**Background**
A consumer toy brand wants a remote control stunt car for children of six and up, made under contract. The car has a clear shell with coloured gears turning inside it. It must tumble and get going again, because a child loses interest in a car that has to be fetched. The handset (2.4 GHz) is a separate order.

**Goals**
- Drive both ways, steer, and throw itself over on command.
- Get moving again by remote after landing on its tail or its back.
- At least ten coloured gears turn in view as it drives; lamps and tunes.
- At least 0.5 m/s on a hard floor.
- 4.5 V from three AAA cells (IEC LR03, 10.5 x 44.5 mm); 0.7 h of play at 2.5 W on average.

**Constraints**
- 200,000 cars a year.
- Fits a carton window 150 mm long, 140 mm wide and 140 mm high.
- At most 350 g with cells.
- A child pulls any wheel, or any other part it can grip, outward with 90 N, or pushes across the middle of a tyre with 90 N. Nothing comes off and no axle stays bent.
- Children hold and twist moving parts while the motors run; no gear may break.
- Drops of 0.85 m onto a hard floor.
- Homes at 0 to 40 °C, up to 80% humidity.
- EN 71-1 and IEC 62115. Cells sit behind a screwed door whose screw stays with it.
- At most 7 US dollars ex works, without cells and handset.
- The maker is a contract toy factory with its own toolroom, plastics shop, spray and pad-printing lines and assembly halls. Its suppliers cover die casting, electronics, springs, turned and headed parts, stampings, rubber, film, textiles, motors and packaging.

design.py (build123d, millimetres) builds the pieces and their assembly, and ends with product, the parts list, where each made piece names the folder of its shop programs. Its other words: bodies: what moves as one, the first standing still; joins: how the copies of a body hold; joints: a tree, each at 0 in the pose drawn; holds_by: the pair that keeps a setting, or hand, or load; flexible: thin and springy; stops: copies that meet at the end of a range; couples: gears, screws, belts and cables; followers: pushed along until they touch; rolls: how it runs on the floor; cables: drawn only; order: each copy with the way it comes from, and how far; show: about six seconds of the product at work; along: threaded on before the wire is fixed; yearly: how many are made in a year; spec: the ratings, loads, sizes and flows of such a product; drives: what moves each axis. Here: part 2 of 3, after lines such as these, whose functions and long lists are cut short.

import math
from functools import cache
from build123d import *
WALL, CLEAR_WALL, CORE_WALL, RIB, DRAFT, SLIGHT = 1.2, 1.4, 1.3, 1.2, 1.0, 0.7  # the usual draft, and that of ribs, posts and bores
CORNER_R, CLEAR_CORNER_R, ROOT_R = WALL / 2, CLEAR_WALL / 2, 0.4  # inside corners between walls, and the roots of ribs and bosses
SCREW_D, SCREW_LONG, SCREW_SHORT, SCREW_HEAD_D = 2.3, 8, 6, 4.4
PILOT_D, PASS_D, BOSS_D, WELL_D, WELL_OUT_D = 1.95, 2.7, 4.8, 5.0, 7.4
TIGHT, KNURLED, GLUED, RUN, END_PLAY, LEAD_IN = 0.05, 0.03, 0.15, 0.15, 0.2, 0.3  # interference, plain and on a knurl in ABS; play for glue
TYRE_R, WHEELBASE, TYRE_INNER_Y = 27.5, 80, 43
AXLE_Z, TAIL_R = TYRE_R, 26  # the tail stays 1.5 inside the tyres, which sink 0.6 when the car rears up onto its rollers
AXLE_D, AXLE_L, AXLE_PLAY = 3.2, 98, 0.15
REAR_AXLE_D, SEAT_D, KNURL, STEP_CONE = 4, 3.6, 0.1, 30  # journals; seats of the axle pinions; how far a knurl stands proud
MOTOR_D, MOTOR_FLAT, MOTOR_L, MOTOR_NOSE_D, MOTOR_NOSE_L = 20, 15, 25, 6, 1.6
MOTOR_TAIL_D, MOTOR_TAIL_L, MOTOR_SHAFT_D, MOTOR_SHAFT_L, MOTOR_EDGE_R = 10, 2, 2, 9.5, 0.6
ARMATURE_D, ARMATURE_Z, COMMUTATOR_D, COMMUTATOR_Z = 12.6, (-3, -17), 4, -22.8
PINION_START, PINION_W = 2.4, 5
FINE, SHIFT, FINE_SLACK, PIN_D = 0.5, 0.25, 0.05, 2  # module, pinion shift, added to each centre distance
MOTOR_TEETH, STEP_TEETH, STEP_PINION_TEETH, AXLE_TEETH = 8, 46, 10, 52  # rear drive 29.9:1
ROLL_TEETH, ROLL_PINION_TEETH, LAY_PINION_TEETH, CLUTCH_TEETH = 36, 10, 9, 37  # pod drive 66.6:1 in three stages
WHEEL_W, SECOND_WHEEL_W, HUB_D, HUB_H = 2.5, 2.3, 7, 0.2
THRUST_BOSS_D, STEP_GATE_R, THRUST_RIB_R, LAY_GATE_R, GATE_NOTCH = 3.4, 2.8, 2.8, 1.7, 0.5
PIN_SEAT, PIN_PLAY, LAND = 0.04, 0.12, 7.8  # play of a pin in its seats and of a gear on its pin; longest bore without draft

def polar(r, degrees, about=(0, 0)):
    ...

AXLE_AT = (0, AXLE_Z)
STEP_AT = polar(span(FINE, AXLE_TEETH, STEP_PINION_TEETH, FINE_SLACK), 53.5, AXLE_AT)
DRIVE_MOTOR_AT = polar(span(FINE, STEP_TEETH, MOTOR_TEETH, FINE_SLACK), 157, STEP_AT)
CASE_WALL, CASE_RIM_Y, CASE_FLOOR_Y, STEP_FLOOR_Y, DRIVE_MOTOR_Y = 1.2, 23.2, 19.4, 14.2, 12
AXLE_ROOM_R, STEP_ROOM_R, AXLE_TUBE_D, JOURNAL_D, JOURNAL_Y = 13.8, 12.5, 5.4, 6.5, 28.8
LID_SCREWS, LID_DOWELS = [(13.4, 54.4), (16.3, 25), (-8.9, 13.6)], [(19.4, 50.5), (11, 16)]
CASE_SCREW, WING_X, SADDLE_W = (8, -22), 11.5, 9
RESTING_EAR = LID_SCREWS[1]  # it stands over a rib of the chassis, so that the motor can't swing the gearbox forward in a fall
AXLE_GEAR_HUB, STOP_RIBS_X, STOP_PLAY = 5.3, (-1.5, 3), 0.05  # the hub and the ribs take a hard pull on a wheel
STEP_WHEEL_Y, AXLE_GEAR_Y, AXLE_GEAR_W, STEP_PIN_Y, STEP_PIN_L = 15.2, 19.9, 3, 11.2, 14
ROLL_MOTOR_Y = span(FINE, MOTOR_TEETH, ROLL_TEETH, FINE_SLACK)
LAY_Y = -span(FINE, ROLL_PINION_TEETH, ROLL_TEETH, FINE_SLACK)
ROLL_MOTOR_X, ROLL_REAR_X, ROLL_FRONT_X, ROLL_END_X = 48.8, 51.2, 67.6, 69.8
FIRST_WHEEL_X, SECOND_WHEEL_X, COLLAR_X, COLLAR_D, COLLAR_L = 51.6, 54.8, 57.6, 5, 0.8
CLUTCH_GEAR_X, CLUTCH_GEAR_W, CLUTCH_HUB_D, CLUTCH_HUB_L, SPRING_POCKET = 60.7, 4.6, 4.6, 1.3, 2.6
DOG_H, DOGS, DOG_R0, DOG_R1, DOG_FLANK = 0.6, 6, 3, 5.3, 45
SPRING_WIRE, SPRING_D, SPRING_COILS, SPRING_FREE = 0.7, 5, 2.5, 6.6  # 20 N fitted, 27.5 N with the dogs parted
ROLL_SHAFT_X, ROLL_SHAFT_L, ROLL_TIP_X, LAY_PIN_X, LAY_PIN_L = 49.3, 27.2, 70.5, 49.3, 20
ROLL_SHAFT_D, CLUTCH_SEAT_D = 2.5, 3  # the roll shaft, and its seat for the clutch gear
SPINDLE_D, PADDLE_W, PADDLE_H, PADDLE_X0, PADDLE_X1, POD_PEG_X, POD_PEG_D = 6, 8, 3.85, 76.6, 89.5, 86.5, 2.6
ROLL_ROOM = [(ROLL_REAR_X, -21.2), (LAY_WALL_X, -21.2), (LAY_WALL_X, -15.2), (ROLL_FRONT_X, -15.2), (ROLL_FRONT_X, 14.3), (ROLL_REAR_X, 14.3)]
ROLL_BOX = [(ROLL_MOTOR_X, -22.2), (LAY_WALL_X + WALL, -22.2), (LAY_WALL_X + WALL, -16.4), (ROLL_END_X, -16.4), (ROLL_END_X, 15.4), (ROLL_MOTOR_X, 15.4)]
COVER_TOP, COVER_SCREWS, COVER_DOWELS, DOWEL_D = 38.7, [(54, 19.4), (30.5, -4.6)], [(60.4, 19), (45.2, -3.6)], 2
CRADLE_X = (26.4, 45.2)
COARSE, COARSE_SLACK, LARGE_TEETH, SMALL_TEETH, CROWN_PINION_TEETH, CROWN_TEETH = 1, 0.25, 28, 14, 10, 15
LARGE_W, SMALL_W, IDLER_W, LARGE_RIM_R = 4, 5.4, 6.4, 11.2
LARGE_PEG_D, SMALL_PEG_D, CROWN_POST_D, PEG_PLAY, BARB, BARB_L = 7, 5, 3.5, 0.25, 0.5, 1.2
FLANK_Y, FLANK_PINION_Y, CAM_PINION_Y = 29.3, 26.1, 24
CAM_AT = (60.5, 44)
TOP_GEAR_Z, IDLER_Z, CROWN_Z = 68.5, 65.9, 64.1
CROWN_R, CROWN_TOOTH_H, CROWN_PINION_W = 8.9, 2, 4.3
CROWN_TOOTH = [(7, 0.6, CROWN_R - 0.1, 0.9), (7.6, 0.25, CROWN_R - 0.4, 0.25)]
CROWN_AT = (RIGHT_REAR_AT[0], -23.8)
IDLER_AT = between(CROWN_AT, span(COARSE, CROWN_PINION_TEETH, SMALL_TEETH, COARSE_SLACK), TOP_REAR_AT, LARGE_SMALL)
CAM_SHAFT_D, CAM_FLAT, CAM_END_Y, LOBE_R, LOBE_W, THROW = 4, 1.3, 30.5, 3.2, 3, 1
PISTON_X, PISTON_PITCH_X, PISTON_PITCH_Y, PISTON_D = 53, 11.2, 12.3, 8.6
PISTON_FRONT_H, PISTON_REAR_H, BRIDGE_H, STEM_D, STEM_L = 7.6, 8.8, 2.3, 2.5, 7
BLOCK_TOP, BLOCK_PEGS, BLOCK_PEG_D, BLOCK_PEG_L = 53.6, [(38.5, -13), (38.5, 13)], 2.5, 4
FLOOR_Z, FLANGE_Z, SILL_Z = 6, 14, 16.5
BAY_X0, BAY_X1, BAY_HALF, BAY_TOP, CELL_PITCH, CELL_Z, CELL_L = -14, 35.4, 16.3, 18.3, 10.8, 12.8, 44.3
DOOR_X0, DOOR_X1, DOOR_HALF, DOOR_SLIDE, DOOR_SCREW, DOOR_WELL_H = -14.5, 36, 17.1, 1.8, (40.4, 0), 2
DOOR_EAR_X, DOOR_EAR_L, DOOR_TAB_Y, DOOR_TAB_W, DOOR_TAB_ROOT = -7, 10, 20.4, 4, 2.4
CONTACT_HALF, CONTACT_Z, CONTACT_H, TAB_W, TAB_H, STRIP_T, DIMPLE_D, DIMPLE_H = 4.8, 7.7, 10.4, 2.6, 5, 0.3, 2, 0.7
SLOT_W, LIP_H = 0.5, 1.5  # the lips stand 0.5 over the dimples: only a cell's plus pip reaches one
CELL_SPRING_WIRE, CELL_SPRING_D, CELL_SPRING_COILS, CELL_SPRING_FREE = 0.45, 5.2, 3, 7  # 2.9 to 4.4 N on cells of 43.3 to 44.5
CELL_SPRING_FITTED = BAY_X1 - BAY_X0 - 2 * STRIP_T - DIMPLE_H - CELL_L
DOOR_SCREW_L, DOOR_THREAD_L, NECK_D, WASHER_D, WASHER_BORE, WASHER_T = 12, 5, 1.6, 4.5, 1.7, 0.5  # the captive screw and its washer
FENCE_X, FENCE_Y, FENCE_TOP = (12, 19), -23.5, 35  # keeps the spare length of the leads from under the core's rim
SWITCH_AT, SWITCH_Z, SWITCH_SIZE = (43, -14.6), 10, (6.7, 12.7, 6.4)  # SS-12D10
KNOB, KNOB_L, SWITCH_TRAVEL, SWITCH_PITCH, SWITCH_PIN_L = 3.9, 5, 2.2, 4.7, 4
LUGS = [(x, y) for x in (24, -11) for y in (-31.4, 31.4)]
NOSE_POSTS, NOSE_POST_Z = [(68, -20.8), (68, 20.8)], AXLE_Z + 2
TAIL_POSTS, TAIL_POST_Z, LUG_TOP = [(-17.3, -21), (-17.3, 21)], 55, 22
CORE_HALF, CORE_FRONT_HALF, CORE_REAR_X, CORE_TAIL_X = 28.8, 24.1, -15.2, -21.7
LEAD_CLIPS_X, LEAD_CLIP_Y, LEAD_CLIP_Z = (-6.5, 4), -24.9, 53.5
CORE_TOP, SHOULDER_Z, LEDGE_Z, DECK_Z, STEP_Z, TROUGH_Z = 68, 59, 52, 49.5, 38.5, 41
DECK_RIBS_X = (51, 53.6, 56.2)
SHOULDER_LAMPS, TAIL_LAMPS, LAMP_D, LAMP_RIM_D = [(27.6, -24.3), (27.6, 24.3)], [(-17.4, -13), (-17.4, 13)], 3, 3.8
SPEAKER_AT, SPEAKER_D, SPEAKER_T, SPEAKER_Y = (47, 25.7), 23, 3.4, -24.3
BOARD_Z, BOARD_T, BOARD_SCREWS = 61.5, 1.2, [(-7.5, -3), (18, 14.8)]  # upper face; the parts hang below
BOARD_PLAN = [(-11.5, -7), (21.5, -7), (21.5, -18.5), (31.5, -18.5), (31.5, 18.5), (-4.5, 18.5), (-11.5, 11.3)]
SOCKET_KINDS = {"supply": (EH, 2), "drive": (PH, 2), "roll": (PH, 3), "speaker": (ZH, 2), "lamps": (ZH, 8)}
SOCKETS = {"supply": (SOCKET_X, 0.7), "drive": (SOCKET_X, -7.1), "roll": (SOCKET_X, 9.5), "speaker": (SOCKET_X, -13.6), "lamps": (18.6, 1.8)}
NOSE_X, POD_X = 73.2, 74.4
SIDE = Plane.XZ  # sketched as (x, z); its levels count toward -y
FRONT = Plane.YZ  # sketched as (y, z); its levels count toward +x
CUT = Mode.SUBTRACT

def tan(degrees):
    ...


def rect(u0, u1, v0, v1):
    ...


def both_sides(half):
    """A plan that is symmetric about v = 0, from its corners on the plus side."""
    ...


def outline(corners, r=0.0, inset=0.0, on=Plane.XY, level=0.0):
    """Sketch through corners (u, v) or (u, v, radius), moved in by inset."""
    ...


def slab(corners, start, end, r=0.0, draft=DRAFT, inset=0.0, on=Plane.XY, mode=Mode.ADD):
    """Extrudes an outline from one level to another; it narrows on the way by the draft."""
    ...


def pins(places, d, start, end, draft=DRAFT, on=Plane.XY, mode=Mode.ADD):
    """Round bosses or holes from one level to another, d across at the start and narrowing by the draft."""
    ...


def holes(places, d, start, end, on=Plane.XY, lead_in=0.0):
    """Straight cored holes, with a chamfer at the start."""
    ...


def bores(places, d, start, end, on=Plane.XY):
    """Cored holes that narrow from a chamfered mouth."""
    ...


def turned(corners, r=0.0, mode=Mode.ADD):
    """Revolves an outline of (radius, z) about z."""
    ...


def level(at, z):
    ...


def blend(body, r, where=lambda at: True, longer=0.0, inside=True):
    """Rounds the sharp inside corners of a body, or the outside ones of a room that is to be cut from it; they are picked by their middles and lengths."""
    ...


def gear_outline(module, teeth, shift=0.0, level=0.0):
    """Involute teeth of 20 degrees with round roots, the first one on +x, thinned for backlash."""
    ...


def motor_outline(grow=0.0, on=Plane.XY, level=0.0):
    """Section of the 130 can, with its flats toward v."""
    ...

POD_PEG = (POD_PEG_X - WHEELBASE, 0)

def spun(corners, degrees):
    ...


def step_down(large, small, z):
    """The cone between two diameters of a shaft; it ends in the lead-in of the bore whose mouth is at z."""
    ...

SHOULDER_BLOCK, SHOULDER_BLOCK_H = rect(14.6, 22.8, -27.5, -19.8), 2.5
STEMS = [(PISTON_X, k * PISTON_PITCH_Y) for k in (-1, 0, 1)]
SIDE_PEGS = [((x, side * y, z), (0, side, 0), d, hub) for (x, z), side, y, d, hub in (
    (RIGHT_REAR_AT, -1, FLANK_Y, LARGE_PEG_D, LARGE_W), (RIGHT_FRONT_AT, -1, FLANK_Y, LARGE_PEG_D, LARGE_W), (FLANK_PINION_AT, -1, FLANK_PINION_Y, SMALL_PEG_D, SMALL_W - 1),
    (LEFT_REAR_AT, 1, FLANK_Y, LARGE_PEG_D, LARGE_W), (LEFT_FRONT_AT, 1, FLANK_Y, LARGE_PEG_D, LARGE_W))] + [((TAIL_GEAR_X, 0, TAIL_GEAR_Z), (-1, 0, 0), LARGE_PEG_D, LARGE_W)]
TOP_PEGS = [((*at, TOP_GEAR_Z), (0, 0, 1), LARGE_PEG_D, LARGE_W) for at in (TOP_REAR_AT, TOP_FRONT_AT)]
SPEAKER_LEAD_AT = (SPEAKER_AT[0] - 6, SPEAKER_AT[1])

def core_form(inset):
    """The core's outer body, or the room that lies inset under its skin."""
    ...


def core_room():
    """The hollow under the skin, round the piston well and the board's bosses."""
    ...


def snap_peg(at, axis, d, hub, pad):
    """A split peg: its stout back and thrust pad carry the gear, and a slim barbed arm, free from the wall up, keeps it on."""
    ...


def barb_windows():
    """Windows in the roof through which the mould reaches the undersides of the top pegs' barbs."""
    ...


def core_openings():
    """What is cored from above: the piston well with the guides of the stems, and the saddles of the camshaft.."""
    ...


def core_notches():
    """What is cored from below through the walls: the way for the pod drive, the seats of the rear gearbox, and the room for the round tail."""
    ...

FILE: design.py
def make_core():
    with BuildPart() as speaker_seat:
        pins([SPEAKER_AT], SPEAKER_D + GLUED, -SPEAKER_Y + SPEAKER_T, -SPEAKER_Y, 0, SIDE)
        blend(speaker_seat, ROOT_R, lambda at: at.Y > SPEAKER_Y - 0.1, inside=False)
    with BuildPart() as core:
        add(core_form(0))
        # ears for the four chassis screws
        for x, y in LUGS:
            side = math.copysign(1, y)
            slab([(x - 3, y - side * 3.4), (x + 3, y - side * 3.4), (x + 2.3, y + side * 2.4, 2), (x - 2.3, y + side * 2.4, 2)], FLANGE_Z, LUG_TOP)
        # posts of the crown gear and the idler
        for at, d, seat, top in ((CROWN_AT, CROWN_POST_D, CROWN_Z, 74), (IDLER_AT, SMALL_PEG_D, IDLER_Z, 76.5)):
            pins([at], 6.1, SHOULDER_Z - 0.5, seat, draft=SLIGHT)
            pins([at], d + 0.05, seat, top - 0.5, SLIGHT)
            pins([at], d + 0.05 - 2 * (top - 0.5 - seat) * tan(SLIGHT), top - 0.5, top, 45)
        # speaker ring, which stops short of the flank pinion
        pins([SPEAKER_AT], SPEAKER_D + 2.7, CORE_FRONT_HALF - 1, -SPEAKER_Y + SPEAKER_T - 0.3, on=SIDE)
        split(bisect_by=Plane.XY.offset(FLANGE_Z))
        blend(core, CORNER_R, lambda at: at.Z < DECK_Z - 1 or any(level(at, z) for z in (LEDGE_Z, TAIL_POST_Z, SHOULDER_Z)))  # the piston block fills the deck's corner
        slab(SHOULDER_BLOCK, SHOULDER_Z, SHOULDER_Z + SHOULDER_BLOCK_H)
        slab(rect(SPEAKER_AT[0] - 7, SPEAKER_AT[0] + 7, SPEAKER_AT[1] + 9, SPEAKER_AT[1] + 14), FLANK_PINION_Y - 0.5, CORE_HALF, draft=-DRAFT, on=SIDE, mode=CUT)
        for at, axis, d, hub in SIDE_PEGS:
            add(snap_peg(at, axis, d, hub, 4 if d == SMALL_PEG_D else 1.8))
        for at, axis, d, hub in TOP_PEGS:
            add(snap_peg(at, axis, d, hub, 1))
        pins(SHOULDER_LAMPS, 5, LEDGE_Z, LEDGE_Z + 0.8)
        pins(TAIL_LAMPS, 5, STEP_Z, STEP_Z + 0.8)
        add(core_room(), mode=CUT)
        add(speaker_seat.part, mode=CUT)
        slab(rect(SPEAKER_AT[0] - 4.6, SPEAKER_AT[0] + 4.6, SPEAKER_Y - SPEAKER_T, SPEAKER_Y), FLANGE_Z, FLANGE_Z + 2, draft=0, mode=CUT)
        holes([SPEAKER_LEAD_AT], 5, -SPEAKER_Y, CORE_FRONT_HALF - 2.2, SIDE)
        pins(BLOCK_PEGS, 5, LEDGE_Z - 1, LEDGE_Z - BLOCK_PEG_L - 0.5, draft=SLIGHT)
        for x in LEAD_CLIPS_X:  # tongues that pinch the tail lamps' leads against the wall
            slab(rect(x - 1.5, x + 1.5, LEAD_CLIP_Y, LEAD_CLIP_Y + RIB), LEAD_CLIP_Z, SHOULDER_Z - 1, draft=-DRAFT)
        add(core_openings(), mode=CUT)
        add(core_notches(), mode=CUT)
        add(barb_windows(), mode=CUT)
        holes(BLOCK_PEGS, BLOCK_PEG_D + GLUED, LEDGE_Z, LEDGE_Z - BLOCK_PEG_L - 0.5, lead_in=LEAD_IN)
        bores(BOARD_SCREWS, PILOT_D, BOARD_Z, CORE_TOP - 1)
        bores(LUGS, PILOT_D, FLANGE_Z, LUG_TOP)
        holes(TAIL_POSTS, PASS_D, TAIL_POST_Z - CORE_WALL, TAIL_POST_Z)
        holes(SHOULDER_LAMPS, LAMP_D + GLUED, LEDGE_Z - CORE_WALL, LEDGE_Z + 1)
        holes(TAIL_LAMPS, LAMP_D + GLUED, STEP_Z - CORE_WALL, STEP_Z + 1)
        pins([CROWN_AT], 3.2, SHOULDER_Z - CORE_WALL, CROWN_Z - RIB, mode=CUT)
        pins([IDLER_AT], 2.8, SHOULDER_Z - CORE_WALL, 75, draft=SLIGHT, mode=CUT)
        # two sunk panels on the left shoulder
        slab(rect(0.8, 22.2, 21.4, 27.7), SHOULDER_Z, SHOULDER_Z + 0.4, r=1, draft=10)
        for x in (2, 12.4):
            slab(rect(x, x + 8.6, 22.4, 26.8), SHOULDER_Z + 0.4, SHOULDER_Z, r=0.8, draft=10, mode=CUT)
        # mock cooling ribs beside the piston block
        for x in DECK_RIBS_X:
            for side in (-1, 1):
                slab(rect(x, x + 1.4, side * 20.7, side * 23.3), DECK_Z, DECK_Z + 1, draft=10)
    return core.part


BORES = [(PISTON_X + row * PISTON_PITCH_X / 2, y) for row in (-1, 1) for _, y in STEMS]
BLOCK_PLAN = both_sides([(41.2, 20.4, 0.5), (62.8, 20.4, 2), (66.8, 15.4, 2)])
BORE_FOOT = 51


def make_piston_block():
    with BuildPart() as block:
        slab(BLOCK_PLAN, DECK_Z, BLOCK_TOP, draft=6)
        slab(both_sides([(36.2, 19.6, 3), (43, 19.6)]), LEDGE_Z, BLOCK_TOP - 0.2, draft=6)
        slab(rect(41.05, 42.6, -19.6, 19.6), LEDGE_Z, DECK_Z, draft=3)
        slab(BLOCK_PLAN, DECK_Z, BLOCK_TOP - WALL, draft=6, inset=RIB, mode=CUT)
        for row, rise in ((BORES[:3], 1.8), (BORES[3:], 0.7)):
            pins(row, PISTON_D + 3, BLOCK_TOP - 1, BLOCK_TOP + rise, draft=3)
        pins(BORES, PISTON_D + 3, BLOCK_TOP - 1, BORE_FOOT)
        bores(BORES, PISTON_D + 0.45, BORE_FOOT, BLOCK_TOP + 2)
        pins(BLOCK_PEGS, BLOCK_PEG_D, LEDGE_Z, LEDGE_Z - BLOCK_PEG_L + LEAD_IN, 0)
        pins(BLOCK_PEGS, BLOCK_PEG_D, LEDGE_Z - BLOCK_PEG_L + LEAD_IN, LEDGE_Z - BLOCK_PEG_L, 45)
        # tongues that close the camshaft's saddles
        for side in (-1, 1):
            slab(rect(CAM_AT[0] - 1.8, CAM_AT[0] + 1, side * 19.2, side * 20.4), DECK_Z, CAM_AT[1] + (CAM_SHAFT_D + RUN) / 2)
    return block.part


def make_piston_bar():
    """Two hollow heads on a bridge; z = 0 rides on the cam."""
    with BuildPart() as bar:
        for x, height in ((-PISTON_PITCH_X / 2, PISTON_REAR_H), (PISTON_PITCH_X / 2, PISTON_FRONT_H)):
            pins([(x, 0)], PISTON_D, 0, height - 0.4, draft=SLIGHT)
            pins([(x, 0)], PISTON_D - 2 * (height - 0.4) * tan(SLIGHT), height - 0.4, height, draft=40)
            pins([(x, 0)], PISTON_D - 2.2, 0, height - 1.3, mode=CUT)
            slab(rect(x - 3.6, x + 3.6, -0.55, 0.55), 0, height - 1, draft=-SLIGHT)
            # ring and bars on the crown
            pins([(x, 0)], 2.8, height, height + 0.25, draft=20)
            pins([(x, 0)], 1.4, height + 0.25, height, draft=20, mode=CUT)
            for y, half in ((-3.1, 1), (-2.1, 1.5), (2.1, 1.5), (3.1, 1)):
                slab(rect(x - half, x + half, y - 0.3, y + 0.3), height, height + 0.25, draft=20)
        slab(rect(-2.2, 2.2, -1.4, 1.4), 0, BRIDGE_H)
        pins([(0, 0)], STEM_D, 0, -STEM_L, draft=SLIGHT)
    return bar.part


def make_camshaft():
    """Along y; the outer lobes point to +x and the middle one to -x. but for its ends."""
    with BuildPart() as shaft:
        pins([(0, 0)], CAM_SHAFT_D, LEAD_IN - CAM_END_Y, CAM_END_Y - LEAD_IN, 0, SIDE)
        for side in (-1, 1):
            pins([(0, 0)], CAM_SHAFT_D, side * (CAM_END_Y - LEAD_IN), side * CAM_END_Y, 45, SIDE)
        for side in (-1, 1):
            slab(rect(-3, 3, side * CAM_PINION_Y, side * (CAM_END_Y + 1)), CAM_FLAT, 3, draft=0, mode=CUT)
        for _, y in STEMS:
            pins([(THROW if y else -THROW, 0)], 2 * LOBE_R, y - LOBE_W / 2, y + LOBE_W / 2, 0, SIDE)
    return shaft.part


# ---- Display gears: axis z, the face that lies on the core at z = 0
def make_large_gear():
    with BuildPart() as gear:
        extrude(gear_outline(COARSE, LARGE_TEETH), LARGE_W)
        turned([(5.4, LARGE_W), (LARGE_RIM_R, LARGE_W), (LARGE_RIM_R - 0.2, LARGE_W - 0.8), (5.6, LARGE_W - 0.8)], mode=CUT)
        turned([(5.1, 0), (11.1, 0), (10.9, 1.6), (5.3, 1.6)], mode=CUT)
        holes([polar(8.3, 60 * k + 20) for k in range(6)], 3, 0, LARGE_W)
        holes([(0, 0)], LARGE_PEG_D + PEG_PLAY, 0, LARGE_W, lead_in=LEAD_IN)
    return gear.part


def small_gear(width, hub_r):
    """Fourteen teeth on a rim, cored from behind down to the web."""
    extrude(gear_outline(COARSE, SMALL_TEETH), width)
    if hub_r < 3.2:
        turned([(hub_r, 0), (4.7, 0), (4.6, width - 2), (hub_r + 0.1, width - 2)], mode=CUT)


def make_flank_pinion():
    with BuildPart() as gear:
        small_gear(SMALL_W, 4)
        pins([(0, 0)], 8, SMALL_W, SMALL_W - 1, draft=10, mode=CUT)
        holes([(0, 0)], SMALL_PEG_D + PEG_PLAY, 0, SMALL_W, lead_in=LEAD_IN)
    return gear.part


def make_idler():
    with BuildPart() as gear:
        small_gear(IDLER_W, 4)
        holes([(0, 0)], SMALL_PEG_D + PEG_PLAY, 0, IDLER_W)
    return gear.part


def make_cam_pinion():
    with BuildPart() as gear:
        small_gear(SMALL_W, 3.1)
        holes([(0, 0)], CAM_SHAFT_D - 0.08, 0, SMALL_W, lead_in=LEAD_IN)
        slab(rect(-2, 2, CAM_FLAT, 2.6), 0, SMALL_W, draft=0)  # the flat of the D bore
    return gear.part


def make_axle_pinion():
    with BuildPart() as gear:
        small_gear(SMALL_W, 3.1)
        pins([(0, 0)], 6.2, 0, JOURNAL_Y + END_PLAY - FLANK_Y, 0)
        holes([(0, 0)], SEAT_D - 2 * TIGHT, JOURNAL_Y + END_PLAY - FLANK_Y, SMALL_W, lead_in=LEAD_IN)
    return gear.part


def make_crown_gear():
    with BuildPart() as gear:
        pins([(0, 0)], 2 * CROWN_R, 0, WALL)
        extrude(gear_outline(COARSE, CROWN_PINION_TEETH, level=WALL), CROWN_PINION_W)
        for k in range(CROWN_TEETH):
            tooth = [spun([(inner, -a), (outer, -b), (outer, b), (inner, a)], 360 * k / CROWN_TEETH) for inner, a, outer, b in CROWN_TOOTH]
            loft([outline(tooth[0]), outline(tooth[1], level=-CROWN_TOOTH_H)], ruled=True)
        holes([(0, 0)], CROWN_POST_D + PEG_PLAY, 0, WALL + CROWN_PINION_W, lead_in=LEAD_IN)
    return gear.part


# ---- Drive gears: axis z, the wheel's back on z = 0. Teeth and plain bearings run in silicone grease
def step_gear(teeth, width, pinion_teeth, pinion_end, hub_d, bore):
    """A wheel and a pinion in one, with a hub that takes the end thrust."""
    extrude(gear_outline(FINE, teeth, -SHIFT), width)
    rim = FINE * teeth / 2 - 2.2
    turned([(HUB_D / 2, 0), (rim, 0), (rim - 0.2, 1), (HUB_D / 2 + 0.2, 1)], mode=CUT)
    extrude(gear_outline(FINE, pinion_teeth, SHIFT, width), pinion_end - width)
    pins([(0, 0)], hub_d, -HUB_H, 0, draft=0)
    if pinion_end + HUB_H > LAND:
        pins([(0, 0)], bore + 0.2, -HUB_H, pinion_end - LAND, SLIGHT, mode=CUT)
    holes([(0, 0)], bore, -HUB_H, pinion_end)


def make_drive_step_gear():
    with BuildPart() as gear:
        step_gear(STEP_TEETH, WHEEL_W, STEP_PINION_TEETH, CASE_RIM_Y - END_PLAY - STEP_WHEEL_Y, HUB_D, PIN_D + PIN_PLAY)
    return gear.part


def make_axle_gear():
    with BuildPart() as gear:
        extrude(gear_outline(FINE, AXLE_TEETH, -SHIFT), AXLE_GEAR_W)
        turned([(3.3, AXLE_GEAR_W), (10.9, AXLE_GEAR_W), (10.7, 1.6), (3.5, 1.6)], mode=CUT)
        pins([(0, 0)], 6.6, 0, -AXLE_GEAR_HUB)
        holes([(0, 0)], REAR_AXLE_D - 2 * TIGHT, -AXLE_GEAR_HUB, AXLE_GEAR_W, lead_in=LEAD_IN)
    return gear.part


def make_first_roll_gear():
    bore = ROLL_SHAFT_D + PIN_PLAY
    with BuildPart() as gear:
        step_gear(ROLL_TEETH, WHEEL_W, ROLL_PINION_TEETH, COLLAR_X - END_PLAY - FIRST_WHEEL_X, bore + 2.1, bore)
        slab(rect(0, bore / 2 + 1.4, -0.7, 0.7), -HUB_H, GATE_NOTCH - HUB_H, draft=10, mode=CUT)
    return gear.part


SECOND_PINION_END = ROLL_FRONT_X - END_PLAY - SECOND_WHEEL_X


def make_second_roll_gear():
    with BuildPart() as gear:
        step_gear(ROLL_TEETH, SECOND_WHEEL_W, LAY_PINION_TEETH, SECOND_PINION_END, HUB_D, PIN_D + PIN_PLAY)
        # a barrel carries the pinion, whose teeth are long enough for the clutch gear to slide off its dogs
        root = CLUTCH_GEAR_X - DOG_H - 0.5 - SECOND_WHEEL_X
        turned([(1.6, SECOND_WHEEL_W), (3.05, SECOND_WHEEL_W), (3, root), (1.6, root)])
    return gear.part


def dogs(on, start, way, turn):
    """Face teeth of the slip clutch, greased; their flanks lean so far that an overload parts them even when they run dry."""
    for k in range(DOGS):
        half = lambda r, lean: r * tan(90 / DOGS) - 0.03 + lean * DOG_H / 2 * tan(DOG_FLANK)
        plans = [spun([(DOG_R0, -half(DOG_R0, lean)), (DOG_R1 - 0.4, -half(DOG_R1 - 0.4, lean)), (DOG_R1 - 0.4, half(DOG_R1 - 0.4, lean)), (DOG_R0, half(DOG_R0, lean))], 360 * k / DOGS + turn) for lean in (1, -1)]
        loft([outline(plans[0], on=on, level=start), outline(plans[1], on=on, level=start + way * DOG_H)], ruled=True)


def make_clutch_gear():
    with BuildPart() as gear:
        extrude(gear_outline(FINE, CLUTCH_TEETH, -SHIFT), CLUTCH_GEAR_W)
        turned([(4, 0), (7, 0), (6.8, 2.8), (4.2, 2.8)], mode=CUT)
        dogs(Plane.XY, CLUTCH_GEAR_W, 1, 0)
        pins([(0, 0)], CLUTCH_HUB_D, CLUTCH_GEAR_W, CLUTCH_GEAR_W + CLUTCH_HUB_L)
        pins([(0, 0)], SPRING_D + 0.5, 0, SPRING_POCKET, mode=CUT)
        holes([(0, 0)], CLUTCH_SEAT_D + PIN_PLAY, SPRING_POCKET, CLUTCH_GEAR_W + CLUTCH_HUB_L)
    return gear.part


DOG_FACE_X = CLUTCH_GEAR_X + CLUTCH_GEAR_W + DOG_H


def make_spindle():
    """Along x, about the middle of the front axle: clutch face, journal, and the paddle that the pod grips."""
    face, shoulder = DOG_FACE_X - WHEELBASE, ROLL_FRONT_X - END_PLAY - WHEELBASE
    with BuildPart() as spindle:
        pins([(0, 0)], 2 * DOG_R1, face, shoulder - 0.2, 0, FRONT)
        pins([(0, 0)], 2 * DOG_R1, shoulder - 0.2, shoulder, 80, FRONT)
        dogs(FRONT, face, -1, 180 / DOGS)
        pins([(0, 0)], SPINDLE_D, face, -1.9, 0, FRONT)
        slab([(PADDLE_X0 - WHEELBASE, -PADDLE_W / 2), (PADDLE_X1 - WHEELBASE, -PADDLE_W / 2, 3), (PADDLE_X1 - WHEELBASE, PADDLE_W / 2, 3), (PADDLE_X0 - WHEELBASE, PADDLE_W / 2)], 0, -PADDLE_H)
        holes([(0, 0)], AXLE_D + 0.4, -PADDLE_W, PADDLE_W, SIDE)
        holes([POD_PEG], POD_PEG_D, 0, -PADDLE_H, lead_in=LEAD_IN)
        holes([(0, 0)], ROLL_SHAFT_D - 2 * TIGHT, face, ROLL_SHAFT_X + ROLL_SHAFT_L - WHEELBASE, FRONT)  # the shaft bottoms, which sets the spring
        holes([(0, 0)], CLUTCH_SEAT_D + TIGHT, face, ROLL_TIP_X - WHEELBASE, FRONT)
        pins([(0, 0)], ROLL_SHAFT_D - 2 * TIGHT + 2 * LEAD_IN, ROLL_TIP_X - WHEELBASE, ROLL_TIP_X - WHEELBASE + LEAD_IN, 45, FRONT, CUT)
        holes([(0, 0)], CLUTCH_HUB_D + 0.3, face, face + CLUTCH_HUB_L - DOG_H + END_PLAY, FRONT)
    return spindle.part


def roll_shaft_profile():
    r, a = ROLL_SHAFT_D / 2, COLLAR_X - ROLL_SHAFT_X
    return [(0, 0), (r - LEAD_IN, 0), (r, LEAD_IN), (r, a), (COLLAR_D / 2, a), (COLLAR_D / 2, a + COLLAR_L), (CLUTCH_SEAT_D / 2, a + COLLAR_L),
            *step_down(CLUTCH_SEAT_D, ROLL_SHAFT_D, ROLL_TIP_X - ROLL_SHAFT_X - END_PLAY), (r, ROLL_SHAFT_L - LEAD_IN), (r - LEAD_IN, ROLL_SHAFT_L), (0, ROLL_SHAFT_L)]


def make_roll_shaft():
    with BuildPart() as shaft:  # the collar seats the clutch spring; the tip is thinner, so that its knurl passes through the clutch gear
        turned(roll_shaft_profile())
    return shaft.part


SPRING_FITTED = CLUTCH_GEAR_X + SPRING_POCKET - COLLAR_X - COLLAR_L


def make_clutch_spring():
    with BuildPart() as spring:
        turned(rect(SPRING_D / 2 - SPRING_WIRE, SPRING_D / 2, 0, SPRING_FITTED))
    return spring.part


# ---- Rear gearbox
DRIVE_MOTOR_PLANE = Plane((DRIVE_MOTOR_AT[0], 0, DRIVE_MOTOR_AT[1]), x_dir=(0, 0, 1), z_dir=(0, 1, 0))
POCKET_END_Y = DRIVE_MOTOR_Y - MOTOR_L
WING_T, PIN_BOSS_D, THRUST_Y = 1.2, 4.2, STEP_WHEEL_Y - HUB_H - END_PLAY
PIN_ROOM = (STEP_PIN_Y - END_PLAY, STEP_PIN_Y + STEP_PIN_L + END_PLAY)  # both seats are blind, so that the pin can't walk out


@cache
def case_form(grow):
    """The room inside the gearbox case, or its body that much larger."""
    rim, depth = -CASE_RIM_Y, CASE_RIM_Y - POCKET_END_Y
    with BuildPart() as form:
        pins([AXLE_AT], 2 * (AXLE_ROOM_R + grow), rim, grow - CASE_FLOOR_Y, on=SIDE)
        pins([STEP_AT], 2 * (STEP_ROOM_R + grow), rim, grow - STEP_FLOOR_Y, on=SIDE)
        slab(rect(-4, 6, AXLE_Z - 4, 40), rim, grow - STEP_FLOOR_Y, r=3.5, inset=-grow, on=SIDE)
        loft([motor_outline(TIGHT + grow + depth * tan(SLIGHT), DRIVE_MOTOR_PLANE, CASE_RIM_Y), motor_outline(TIGHT + grow, DRIVE_MOTOR_PLANE, POCKET_END_Y - grow)], ruled=True)
        pins([AXLE_AT], AXLE_TUBE_D + 0.2 + 2 * grow, -STEP_FLOOR_Y - 1, 24 + grow, SLIGHT, SIDE)
    return form.part


def case_room():
    with BuildPart() as room:
        add(case_form(0))
        blend(room, CORNER_R, lambda at: abs(at.Y) < CASE_RIM_Y - 0.1, inside=False)
    return room.part


def case_ears(start, end):
    pins(LID_SCREWS, BOSS_D, start, end, SLIGHT, SIDE)
    pins(LID_DOWELS, 4.2, start, end, SLIGHT, SIDE)


def make_gearbox_case():
    x, y = CASE_SCREW
    with BuildPart() as case:
        add(case_form(CASE_WALL))
        # wing along the axle tube, with a slot for the chassis screw
        slab(rect(3, WING_X, AXLE_Z - WING_T / 2, AXLE_Z + WING_T / 2), 25, 0.5 - CASE_FLOOR_Y, draft=-SLIGHT, on=SIDE)
        blend(case, CORNER_R, lambda at: at.Z < DRIVE_MOTOR_AT[1] - 1 or at.Y > STEP_FLOOR_Y, longer=6)
        case_ears(-CASE_RIM_Y, CASE_WALL - CASE_FLOOR_Y)
        pins([AXLE_AT], JOURNAL_D + 0.08, 24, JOURNAL_Y, SLIGHT, SIDE)
        slab([(x - PASS_D / 2 - 0.1, -26), (x + PASS_D / 2 + 0.1, -26), (x + PASS_D / 2, y + PASS_D / 2, 1.2), (x - PASS_D / 2, y + PASS_D / 2, 1.2)], AXLE_Z - 2, AXLE_Z + 2, draft=0, mode=CUT)
        pins([STEP_AT], PIN_BOSS_D, CASE_WALL / 2 - STEP_FLOOR_Y, 1 - PIN_ROOM[0], 2, SIDE)
        add(case_room(), mode=CUT)
        holes([AXLE_AT], REAR_AXLE_D + AXLE_PLAY, 24, JOURNAL_Y, SIDE, 0.2)
        pins([STEP_AT], THRUST_BOSS_D, -THRUST_Y, -STEP_FLOOR_Y, -2, SIDE)
        holes([STEP_AT], PIN_D + PIN_SEAT, -THRUST_Y, -PIN_ROOM[0], SIDE, 0.2)
        holes([DRIVE_MOTOR_AT], MOTOR_TAIL_D + 0.1, -POCKET_END_Y, CASE_WALL - POCKET_END_Y, SIDE)
        slab(rect(-8.2, 8.2, -1.6, 1.6), POCKET_END_Y, POCKET_END_Y - CASE_WALL, r=0.6, draft=0, on=DRIVE_MOTOR_PLANE, mode=CUT)
        bores(LID_SCREWS, PILOT_D, -CASE_RIM_Y, CASE_WALL - CASE_FLOOR_Y, SIDE)
        bores(LID_DOWELS, DOWEL_D, -CASE_RIM_Y, CASE_WALL - CASE_FLOOR_Y, SIDE)
    return case.part


def make_gearbox_lid():
    inner, outer = -CASE_RIM_Y, -CASE_RIM_Y - CASE_WALL
    with BuildPart() as lid:
        # a slotted tube holds the motor by its nose
        pins([DRIVE_MOTOR_AT], MOTOR_NOSE_D + 2.2, -DRIVE_MOTOR_Y - 0.1, inner, -SLIGHT, SIDE)
        pins([DRIVE_MOTOR_AT], MOTOR_NOSE_D + 0.1, -DRIVE_MOTOR_Y - 0.1, inner, SLIGHT, SIDE, CUT)
        on = Plane((DRIVE_MOTOR_AT[0], 0, DRIVE_MOTOR_AT[1]), x_dir=(STEP_AT[0] - DRIVE_MOTOR_AT[0], 0, STEP_AT[1] - DRIVE_MOTOR_AT[1]), z_dir=(0, 1, 0))
        slab(rect(1, 8, -8, 8), DRIVE_MOTOR_Y, CASE_RIM_Y, draft=SLIGHT, on=on, mode=CUT)
        pins([AXLE_AT], 2 * (AXLE_ROOM_R + CASE_WALL), inner, outer, on=SIDE)
        pins([STEP_AT], 2 * (STEP_ROOM_R + CASE_WALL), inner, outer, on=SIDE)
        extrude(motor_outline(CASE_WALL + 0.5, DRIVE_MOTOR_PLANE, CASE_RIM_Y), CASE_WALL, dir=(0, 1, 0))
        case_ears(inner, outer)
        pins(LID_DOWELS, DOWEL_D - 0.1, inner, inner + 2.5, SLIGHT, SIDE)
        pins([AXLE_AT], JOURNAL_D + 0.07, outer, -JOURNAL_Y, SLIGHT, SIDE)
        holes([AXLE_AT], REAR_AXLE_D + AXLE_PLAY, inner, -JOURNAL_Y, SIDE, LEAD_IN)
        pins([STEP_AT], PIN_BOSS_D, outer, -PIN_ROOM[1] - 1, 2, SIDE)
        holes([STEP_AT], PIN_D + PIN_SEAT, inner, -PIN_ROOM[1], SIDE, LEAD_IN)
        holes(LID_SCREWS, PASS_D, inner, outer, SIDE)
    return lid.part


# ---- Pod drive housing: its lower half is part of the chassis
ROLL_MOTOR_PLANE = Plane((0, ROLL_MOTOR_Y, AXLE_Z), x_dir=(0, 1, 0), z_dir=(1, 0, 0))
MOTOR_END_X = ROLL_MOTOR_X - MOTOR_L


@cache
def roll_seats():
    """Bearings of the roll shaft, the spindle and the lay pin, and the motor's bed."""
    with BuildPart() as seats:
        for way in (-1, 1):
            slab(rect(MOTOR_END_X - 0.2, ROLL_MOTOR_X + 0.1, -5, 25), AXLE_Z, AXLE_Z + way * MOTOR_FLAT, draft=SLIGHT)
        extrude(motor_outline(0.02, ROLL_MOTOR_PLANE, MOTOR_END_X - 1), MOTOR_L + 2, dir=(1, 0, 0), mode=Mode.INTERSECT)
        blend(seats, ROOT_R, lambda at: at.X > ROLL_MOTOR_X - 1, inside=False)
        pins([(0, AXLE_Z)], ROLL_SHAFT_D + PIN_PLAY, ROLL_MOTOR_X - 1, ROLL_REAR_X + 1, 0, FRONT)
        pins([(0, AXLE_Z)], SPINDLE_D + RUN, ROLL_FRONT_X - 1, ROLL_END_X + 1, 0, FRONT)
        pins([(LAY_Y, AXLE_Z)], PIN_D + PIN_SEAT, ROLL_MOTOR_X - 0.1, ROLL_END_X + 0.1, 0, FRONT)
        pins([(ROLL_MOTOR_Y, AXLE_Z)], MOTOR_NOSE_D + TIGHT, ROLL_MOTOR_X - 1, ROLL_REAR_X + 1, 0, FRONT)
    return seats.part

def roll_room(end):
    """The room for the gears, from the joint face up or down to the level end."""
    with BuildPart() as room:
        slab(ROLL_ROOM, AXLE_Z, end, r=0.9, draft=SLIGHT)
        blend(room, CORNER_R, lambda at: level(at, end), inside=False)
    return room.part


def make_roll_cover():
    with BuildPart() as cover:
        extrude(motor_outline(RIB, ROLL_MOTOR_PLANE, MOTOR_END_X), MOTOR_L + 2, dir=(1, 0, 0))
        slab(rect(MOTOR_END_X + 2, ROLL_MOTOR_X + 1.4, -5, 25), AXLE_Z, COVER_TOP, mode=Mode.INTERSECT)
        slab(ROLL_BOX, AXLE_Z, COVER_TOP, r=0.8, draft=SLIGHT)
        # flanges: its own two screws and dowels, and the two nose screws that pass on into the shell
        slab([(27.5, 0), (27.5, -7.6, 2.5), (50, -7.6), (50, 0)], AXLE_Z, AXLE_Z + WALL)
        slab(rect(ROLL_MOTOR_X + 0.8, 66, 14, 21.8), AXLE_Z, AXLE_Z + WALL)
        blend(cover, CORNER_R, longer=2)
        for side in (-1, 1):  # thicker, and with a gusset: they take the side loads of the front wheels
            slab([(64.8, side * 14), (71.2, side * 14), (71.2, side * 24, 2.8), (64.8, side * 24, 1)], AXLE_Z, NOSE_POST_Z)
            slab([(side * 14, NOSE_POST_Z), (side * 18, NOSE_POST_Z), (side * 14, NOSE_POST_Z + 5)], 67.6, 69.2, draft=0, on=FRONT)
        # two legs stand on the power switch; one of them and a rib in front shut the lay pin in
        for y in (LAY_Y, 2 * SWITCH_AT[1] - LAY_Y):
            slab(rect(SWITCH_AT[0] + 1.4, ROLL_MOTOR_X + 0.6, y - 0.8, y + 0.8), AXLE_Z, 34)
            slab(rect(SWITCH_AT[0] + 1.4, ROLL_MOTOR_X - 0.15, y - 0.8, y + 0.8), AXLE_Z, SWITCH_Z + SWITCH_SIZE[2] + 0.1, draft=SLIGHT)
        slab(rect(ROLL_END_X - 0.5, ROLL_END_X + 1.2, LAY_Y - 0.6, LAY_Y + 0.6), AXLE_Z, 31)
        add(roll_room(COVER_TOP - RIB), mode=CUT)
        add(roll_seats(), mode=CUT)
        holes([*COVER_SCREWS, *NOSE_POSTS], PASS_D, AXLE_Z, NOSE_POST_Z)
        holes(COVER_DOWELS, DOWEL_D, AXLE_Z, AXLE_Z + WALL)
    return cover.part


# ---- Chassis
TUB_PLAN = both_sides([(-25, 28.4, 4), (58, 28.4, 20), (ROLL_END_X + 0.2, 25, 3)])
FLANGE_PLAN = both_sides([(-26, 26, 4), (-18.8, 36, 3), (19, 36, 3), (23, 38.3, 3), (47, 36.1, 100), (NOSE_X, 32.9, 1)])
DOOR_POCKET = [(DOOR_X1 - 3, -4.1), (DOOR_SCREW[0] + DOOR_SLIDE + 4.1, -4.1, 4), (DOOR_SCREW[0] + DOOR_SLIDE + 4.1, 4.1, 4), (DOOR_X1 - 3, 4.1)]
EAR_Y = DOOR_TAB_Y + DOOR_TAB_W / 2 + 0.2


def door_plan(slide=0.0):
    """The door with its two ears, drawn out forward by the slide."""
    x = DOOR_EAR_X + DOOR_EAR_L + slide
    return both_sides([(DOOR_X0, DOOR_HALF), (DOOR_EAR_X, DOOR_HALF), (DOOR_EAR_X, EAR_Y), (x, EAR_Y), (x, DOOR_HALF), (DOOR_X1 + slide, DOOR_HALF)])


BAY_ENDS = [(BAY_X1, -1), (BAY_X0, 1)]  # each end wall, and the way it looks
DOOR_TOP = FLOOR_Z + WALL
DOOR_BOSS_Z = DOOR_TOP + DOOR_WELL_H + WASHER_T
# Backed out, the door screw's thread parks between the washer and the pilot, in a slot that lets the door slide
DOOR_PILOT_Z = FLOOR_Z + DOOR_WELL_H + DOOR_SCREW_L - DOOR_THREAD_L
DOOR_PILOT_TOP = DOOR_PILOT_Z + DOOR_THREAD_L + 0.5
PARKING_SLOT = rect(DOOR_SCREW[0] - 1.6, DOOR_SCREW[0] + DOOR_SLIDE + 1.6, -1.6, 1.6)
SWITCH_WELL = rect(SWITCH_AT[0] - 3.6, SWITCH_AT[0] + 3.6, SWITCH_AT[1] - 7, SWITCH_AT[1] + 7)
PILOT_FLOOR_Z = AXLE_Z - SCREW_LONG - 0.4
WING_FOOT, WING_TOP = AXLE_Z - WING_T / 2 - 0.04, AXLE_Z + WING_T / 2 + 0.04


def chassis_form(inset):
    """The tub with its flange and round tail, or the room that lies inset under its skin."""
    with BuildPart() as tail:
        slab(rect(-40, 0, -50, 50), 0, AXLE_Z, draft=0)
        pins([AXLE_AT], 2 * (TAIL_R - inset), -51, 51, 0, SIDE, CUT)
    with BuildPart() as form:
        slab(TUB_PLAN, FLANGE_Z - WALL + inset, FLOOR_Z + inset, draft=2, inset=0.96 * inset)
        slab(FLANGE_PLAN, SILL_Z, FLANGE_Z - WALL + inset, inset=inset)
        add(tail.part, mode=CUT)
    return form.part


@cache
def chassis_underside():
    """What is cored from below: battery bay, door recess, switch well and screw wells."""
    with BuildPart() as room:
        slab(rect(BAY_X0, BAY_X1, -BAY_HALF - 0.1, BAY_HALF + 0.1), FLOOR_Z, BAY_TOP, draft=SLIGHT, inset=-0.1)
        # ribs between the cells
        for side in (-1, 1):
            slab(rect(BAY_X0 + 6, BAY_X1 - 6, side * CELL_PITCH / 2 - 0.8, side * CELL_PITCH / 2 + 0.8), BAY_TOP, BAY_TOP - 2.4, draft=8, mode=CUT)
        blend(room, ROOT_R, lambda at: level(at, BAY_TOP) and BAY_X0 + 1 < at.X < BAY_X1 - 1, inside=False)  # the contacts fill the corners at the ends
        # grooved posts that hold the contacts
        for x, way in BAY_ENDS:
            for y0, y1 in ((-17, -CELL_PITCH - CONTACT_HALF), (CONTACT_HALF, CELL_PITCH - CONTACT_HALF), (CELL_PITCH + CONTACT_HALF, 17)):
                slab(rect(x - way, x + way * LIP_H, way * y0, way * y1), BAY_TOP, CONTACT_Z, draft=SLIGHT, mode=CUT)
                slab(rect(x + way * SLOT_W, x + way * LIP_H, way * (y0 - 1), way * (y1 + 1)), BAY_TOP, CONTACT_Z + 2, draft=SLIGHT, mode=CUT)
        slab(door_plan(DOOR_SLIDE), FLOOR_Z, DOOR_TOP, inset=-0.2)
        slab(DOOR_POCKET, FLOOR_Z, DOOR_BOSS_Z)
        slab(PARKING_SLOT, DOOR_BOSS_Z, DOOR_PILOT_Z, r=1.5)
        pins([DOOR_SCREW], PILOT_D, DOOR_PILOT_Z, DOOR_PILOT_TOP, SLIGHT)
        pins([DOOR_SCREW], PILOT_D + 2 * LEAD_IN, DOOR_PILOT_Z, DOOR_PILOT_Z + LEAD_IN + 0.1, 45)
        pins([CASE_SCREW, COVER_SCREWS[0]], 2.8, FLOOR_Z, PILOT_FLOOR_Z - WALL)
        slab(SWITCH_WELL, FLOOR_Z, SWITCH_Z - WALL, r=1, draft=10)
        pins(LUGS, WELL_D, FLANGE_Z - WALL, FLOOR_Z, -DRAFT)
        pins(NOSE_POSTS, WELL_D - 0.2, AXLE_Z - RIB, FLOOR_Z, -SLIGHT)
    return room.part


def tab_slots():
    """Slots in the bay's roof for the terminals' tabs."""
    with BuildPart() as slots:
        for x, way in BAY_ENDS:
            slab(rect(x - way * 0.1, x + way * 1.2, way * CELL_PITCH - TAB_W / 2 - 0.4, way * CELL_PITCH + TAB_W / 2 + 0.4), BAY_TOP - 0.3, BAY_TOP + WALL, draft=0)
    return slots.part


def make_chassis():
    floor = FLOOR_Z + WALL
    w, l, h = SWITCH_SIZE
    switch = rect(SWITCH_AT[0] - w / 2, SWITCH_AT[0] + w / 2, SWITCH_AT[1] - l / 2, SWITCH_AT[1] + l / 2)
    with BuildPart() as tub:
        add(chassis_form(WALL))
        blend(tub, CORNER_R, lambda at: at.Z < SILL_Z - 0.1, inside=False)
    with BuildPart() as chassis:
        add(chassis_form(0))
        pins(LUGS, WELL_OUT_D + 0.4, FLANGE_Z - WALL, FLOOR_Z)
        blend(chassis, CORNER_R)
        add(tub.part, mode=CUT)
        # battery bay and door recess
        slab(rect(BAY_X0, BAY_X1, -BAY_HALF, BAY_HALF), floor, BAY_TOP + WALL, r=0.5, draft=SLIGHT, inset=-WALL - 0.1)
        slab(door_plan(DOOR_SLIDE), floor, DOOR_TOP + WALL, inset=-0.2 - RIB)
        blend(chassis, ROOT_R, lambda at: level(at, DOOR_TOP + WALL) and at.X > BAY_X0)
        # lower half of the pod drive's housing
        slab(ROLL_BOX, AXLE_Z, floor, r=0.8, draft=-SLIGHT)
        for x in CRADLE_X:
            slab(rect(x - 0.55, x + 0.55, -2.6, 22), AXLE_Z, floor, draft=-SLIGHT)
        slab(rect(MOTOR_END_X - 1.3, MOTOR_END_X - 0.1, ROLL_MOTOR_Y - 4, ROLL_MOTOR_Y + 4), AXLE_Z - MOTOR_TAIL_D / 2 - 0.3, BAY_TOP + WALL, draft=0)
        pins(COVER_SCREWS, BOSS_D, AXLE_Z, floor, draft=-SLIGHT)
        for x, y in (COVER_SCREWS[0], COVER_DOWELS[0]):
            slab(rect(x - RIB / 2, x + RIB / 2, 14.8, y), AXLE_Z, floor, draft=-SLIGHT)
        pins(COVER_DOWELS, DOWEL_D + 0.8, AXLE_Z, floor, draft=-SLIGHT)
        # fence for the folded leads, tied to the gearbox's screw boss and to the bay
        slab(rect(CASE_SCREW[0], FENCE_X[1], FENCE_Y - 0.9, FENCE_Y), FENCE_TOP, floor, draft=-SLIGHT)
        slab(rect(CASE_SCREW[0] - 1, FENCE_X[0], FENCE_Y - 2, FENCE_Y + 1), WING_FOOT - 1, FENCE_TOP, draft=-SLIGHT, mode=CUT)
        slab(rect(FENCE_X[1] - 2, FENCE_X[1] - 1, FENCE_Y - 0.3, -BAY_HALF - 0.6), BAY_TOP, floor, draft=-SLIGHT)
        # rib under the rear gearbox's ear, tied to the bay
        x, z = RESTING_EAR
        slab(rect(x - RIB / 2, x + RIB / 2, BAY_HALF, CASE_RIM_Y + CASE_WALL), z - BOSS_D / 2 - STOP_PLAY, floor, draft=-SLIGHT)
        blend(chassis, ROOT_R, lambda at: BAY_X0 < at.X < 66, longer=3)
        pins(NOSE_POSTS, WELL_OUT_D - 0.5, AXLE_Z, FLOOR_Z, draft=-SLIGHT)
        slab(rect(66, ROLL_END_X - 0.3, -18.4, -16), AXLE_Z, floor, draft=-SLIGHT)
        # switch pocket
        slab(SWITCH_WELL, floor, SWITCH_Z, r=1, inset=-RIB)
        slab(switch, SWITCH_Z, SWITCH_Z + h - 1, r=0.2, inset=-RIB)
        # saddles and screw boss of the rear gearbox
        for side in (-1, 1):
            slab(rect(-SADDLE_W / 2, SADDLE_W / 2, side * 27.2, side * 28.6), AXLE_Z, FLANGE_Z, draft=-SLIGHT)
        pins([CASE_SCREW], BOSS_D, WING_FOOT, floor, draft=-SLIGHT)
        for x in STOP_RIBS_X:  # the gearbox stands between them
            slab(rect(x - RIB / 2, x + RIB / 2, BAY_HALF + 0.6, CASE_FLOOR_Y - CASE_WALL - STOP_PLAY), floor, BAY_TOP + WALL, draft=SLIGHT)
            slab(rect(x - RIB / 2, x + RIB / 2, CASE_RIM_Y + CASE_WALL + STOP_PLAY, 27.8), floor, SILL_Z, draft=SLIGHT)
        blend(chassis, ROOT_R, lambda at: abs(at.X) < SADDLE_W / 2 and not -28 < at.Y < 0, longer=9)
        # door screw boss
        slab(DOOR_POCKET, floor, DOOR_BOSS_Z + WALL, inset=-RIB)
        slab(PARKING_SLOT, DOOR_BOSS_Z, DOOR_PILOT_Z + WALL, r=1.5, inset=-RIB)
        pins([DOOR_SCREW], BOSS_D, DOOR_PILOT_Z, DOOR_PILOT_TOP)
        slab(switch, SWITCH_Z, SWITCH_Z + h, draft=0, inset=TIGHT / 2, mode=CUT)
        slab(rect(SWITCH_AT[0] - KNOB / 2 - 0.4, SWITCH_AT[0] + KNOB / 2 + 0.4, SWITCH_AT[1] - (KNOB + SWITCH_TRAVEL) / 2 - 0.4, SWITCH_AT[1] + (KNOB + SWITCH_TRAVEL) / 2 + 0.4), SWITCH_Z, FLOOR_Z, draft=0, mode=CUT)
        pins(COVER_DOWELS, DOWEL_D - 0.1, AXLE_Z, AXLE_Z + 2, draft=2)
        holes([AXLE_AT], JOURNAL_D + TIGHT, -30, 30, SIDE)
        bores([CASE_SCREW], PILOT_D, WING_FOOT, PILOT_FLOOR_Z)
        add(roll_room(floor), mode=CUT)
        # thrust rib behind the second roll gear's hub
        slab(rect(ROLL_REAR_X - 1, SECOND_WHEEL_X - HUB_H - END_PLAY, LAY_Y - 0.5, LAY_Y + 0.5), AXLE_Z - THRUST_RIB_R, floor - 0.5, draft=-SLIGHT)
        add(roll_seats(), mode=CUT)
        add(chassis_underside(), mode=CUT)
        add(tab_slots(), mode=CUT)
        bores(COVER_SCREWS[:1], PILOT_D, AXLE_Z, PILOT_FLOOR_Z)
        bores(COVER_SCREWS[1:], PILOT_D, AXLE_Z, BAY_TOP + WALL)
        holes(LUGS, PASS_D, FLANGE_Z - WALL, FLANGE_Z)
        holes(NOSE_POSTS, PASS_D, AXLE_Z - RIB, AXLE_Z)
        holes(TAIL_POSTS, WELL_D + 0.2, FLOOR_Z, FLANGE_Z)  # the driver's way to the tail screws
        # windows for the door's tabs
        for side in (-1, 1):
            slab(rect(DOOR_EAR_X - 2.4, DOOR_EAR_X + DOOR_TAB_ROOT + DOOR_SLIDE + 0.3, side * DOOR_TAB_Y - DOOR_TAB_W / 2 - 0.3, side * DOOR_TAB_Y + DOOR_TAB_W / 2 + 0.3), floor, floor + 2, draft=0, mode=CUT)
    return chassis.part


def make_door():
    """Slides back to hook its two tabs over the chassis floor, and is shut by a necked screw, whose thread can't drop back through the washer.."""
    x, y = DOOR_SCREW
    hook = [(DOOR_TAB_ROOT, 0), (DOOR_TAB_ROOT - 0.1, 1.5), (-1.7, 1.5), (-1.7, 0.5), (-1.2, RUN), (0.05, RUN), (0.05, 0)]
    with BuildPart() as door:
        slab(door_plan(), FLOOR_Z, DOOR_TOP, r=0.2)
        slab([(DOOR_X1 - 1, -3.8), (x + 3.8, -3.8, 3.7), (x + 3.8, 3.8, 3.7), (DOOR_X1 - 1, 3.8)], FLOOR_Z, DOOR_TOP)
        # ribs beside the cells stiffen it against their weight in a fall
        for side in (-1, 1):
            for y, height in ((side * CELL_PITCH / 2, 2.8), (side * (BAY_HALF - 0.8), 2.2)):
                slab(rect(BAY_X0 + 2.4, BAY_X1 - DOOR_SLIDE - 2.2, y - RIB / 2, y + RIB / 2), DOOR_TOP, DOOR_TOP + height, r=0.4, draft=SLIGHT)
        blend(door, ROOT_R, lambda at: at.Z > DOOR_TOP - 0.1)
        pins([DOOR_SCREW], WELL_OUT_D, DOOR_TOP, DOOR_BOSS_Z)
        pins([DOOR_SCREW], WELL_D, FLOOR_Z, FLOOR_Z + DOOR_WELL_H, mode=CUT)
        holes([DOOR_SCREW], PASS_D, FLOOR_Z, DOOR_BOSS_Z)
        holes([DOOR_SCREW], WASHER_D - 2 * TIGHT, DOOR_BOSS_Z, DOOR_BOSS_Z - WASHER_T)
        for y in (-DOOR_TAB_Y, DOOR_TAB_Y):
            slab([(DOOR_EAR_X + dx, DOOR_TOP + dz) for dx, dz in hook], y - DOOR_TAB_W / 2, y + DOOR_TAB_W / 2, draft=0, on=SIDE)
        for k in range(3):  # thumb grip
            slab(rect(20 + 2.4 * k, 21.2 + 2.4 * k, -6, 6), FLOOR_Z, FLOOR_Z + 0.3, draft=20, mode=CUT)
    return door.part


# ---- Battery contacts: flat on z = 0, y upward in the bay
def contact_plan(dimples, tab):
    half = max(dimples) + CONTACT_HALF - RUN
    ear = [(TAB_W / 2, CONTACT_H, 0.3), (TAB_W / 2, CONTACT_H + TAB_H, 0.8), (-TAB_W / 2, CONTACT_H + TAB_H, 0.8), (-TAB_W / 2, CONTACT_H, 0.3)]
    return [(-half, 0, 0.3), (half, 0, 0.3), (half, CONTACT_H, 0.6), *(ear if tab else []), (-half, CONTACT_H, 0.6)]


def contact(dimples, tab):
    """Each dimple either meets a plus pip or centres a spring."""
    places = [(x, CELL_Z - CONTACT_Z) for x in dimples]
    slab(contact_plan(dimples, tab), 0, STRIP_T, draft=0)
    pins(places, DIMPLE_D + 2 * DIMPLE_H, STRIP_T, STRIP_T + DIMPLE_H, 45)
    pins(places, DIMPLE_D + 2 * DIMPLE_H, 0, DIMPLE_H, 45, mode=CUT)
    if tab:
        holes([(0, CONTACT_H + TAB_H - 1.5)], 1.2, 0, STRIP_T)


def make_cell_spring():
    with BuildPart() as spring:
        turned(rect(CELL_SPRING_D / 2 - CELL_SPRING_WIRE, CELL_SPRING_D / 2, 0, CELL_SPRING_FITTED))
    return spring.part


def make_terminal():
    with BuildPart() as strip:
        contact([0], True)
    return strip.part


def make_bridge():
    with BuildPart() as strip:
        contact([-CELL_PITCH / 2, CELL_PITCH / 2], False)
    return strip.part


def make_board():
    """The bare receiver board, parts side up."""
    with BuildPart() as board:
        slab([(x, -y) for x, y in BOARD_PLAN], 0, BOARD_T, r=1, draft=0)
        holes([(x, -y) for x, y in BOARD_SCREWS], PASS_D, 0, BOARD_T)
    return board.part


# ---- Bought parts
TAG_X, TAG_L, LEG_PITCH, LEG_L = 7, 3.6, 2.5, 4


def make_motor_can():
    with BuildPart() as can:
        extrude(motor_outline(), MOTOR_L, dir=(0, 0, -1))
        fillet(can.edges(), MOTOR_EDGE_R)
        pins([(0, 0)], MOTOR_NOSE_D, 0, MOTOR_NOSE_L, 0)
        pins([(0, 0)], MOTOR_TAIL_D, -MOTOR_L, -MOTOR_L - MOTOR_TAIL_L, 0)
        for x in (-TAG_X, TAG_X):
            slab(rect(x - 0.2, x + 0.2, -1, 1), -MOTOR_L, -MOTOR_L - TAG_L, draft=0)
        holes([(0, 0)], MOTOR_SHAFT_D + 0.06, MOTOR_NOSE_L, -MOTOR_L - 0.1)
        # the room between the magnets, and that between the brushes
        holes([(0, 0)], ARMATURE_D + 0.6, -1.2, ARMATURE_Z[1] - 1.5)
        holes([(0, 0)], COMMUTATOR_D + 0.6, ARMATURE_Z[1], COMMUTATOR_Z - END_PLAY)
    return can.part


def make_motor_rotor():
    """Wound three-pole armature, thrust sleeve and commutator on the shaft."""
    with BuildPart() as rotor:
        pins([(0, 0)], ARMATURE_D, *ARMATURE_Z, 0)
        for k in range(3):
            slab(spun(rect(3, ARMATURE_D, -0.7, 0.7), 120 * k), *ARMATURE_Z, draft=0, mode=CUT)
        pins([(0, 0)], COMMUTATOR_D, -1.2 - END_PLAY, COMMUTATOR_Z, 0)
        pins([(0, 0)], MOTOR_SHAFT_D, -MOTOR_L, MOTOR_SHAFT_L, 0)
    return rotor.part


def make_motor_pinion():
    with BuildPart() as pinion:
        extrude(gear_outline(FINE, MOTOR_TEETH, SHIFT), PINION_W)
        holes([(0, 0)], MOTOR_SHAFT_D - 2 * TIGHT, 0, PINION_W)
    return pinion.part


def make_capacitor():
    """Ceramic disc whose leads reach the motor's tags."""
    with BuildPart() as capacitor:
        pins([(0, 0)], 0.5, 0.2 - TAG_X, TAG_X - 0.2, 0, FRONT)
        pins([(0, 0)], 4, 0.6, -1.2, 0)
    return capacitor.part


def make_screw(length):
    with BuildPart() as screw:
        turned([(0, -length), (0.25, -length), (SCREW_D / 2, 1.84 - length), (SCREW_D / 2, 0), (SCREW_HEAD_D / 2, 0), (SCREW_HEAD_D / 2, 1.1), (1.45, 1.91), (0, 1.91)])
        for turn in (0, 90):
            slab(spun(rect(-1.1, 1.1, -0.25, 0.25), turn), 1.91, 0.9, draft=0, mode=CUT)
    return screw.part


def make_door_screw():
    with BuildPart() as screw:
        add(make_screw(DOOR_SCREW_L))
        turned(rect(NECK_D / 2, SCREW_D, DOOR_THREAD_L - DOOR_SCREW_L, 0), mode=CUT)
    return screw.part


def make_pin(length):
    with BuildPart() as pin:
        turned([(0, 0), (PIN_D / 2 - 0.2, 0), (PIN_D / 2, 0.2), (PIN_D / 2, length - 0.2), (PIN_D / 2 - 0.2, length), (0, length)])
    return pin.part


def make_cell():
    with BuildPart() as cell:
        turned([(0, 0), (4.75, 0), (5.15, 0.5), (5.15, 42.6), (4.75, 43.1), (1.85, 43.1), (1.85, CELL_L), (0, CELL_L)])
    return cell.part


def make_lamp():
    with BuildPart() as lamp:
        turned([(0, 0), (LAMP_RIM_D / 2, 0), (LAMP_RIM_D / 2, 1), (LAMP_D / 2, 1), (LAMP_D / 2, 5.16, 1.45), (0, 5.16)])
        for x in (-LEG_PITCH / 2, LEG_PITCH / 2):
            slab(rect(x - 0.25, x + 0.25, -0.25, 0.25), 0, -LEG_L, draft=0)
    return lamp.part


def way_at(name, way):
    """Place of one way of a socket; way 1 is the leftmost."""
    (x, y), (series, ways) = SOCKETS[name], SOCKET_KINDS[name]
    return x, y + series[0] * ((ways + 1) / 2 - way)


def connector_plan(series, ways, inset):
    pitch, width, end = series[:3]
    return rect(inset - width / 2, width / 2 - inset, inset - end - pitch * (ways - 1) / 2, end + pitch * (ways - 1) / 2 - inset)
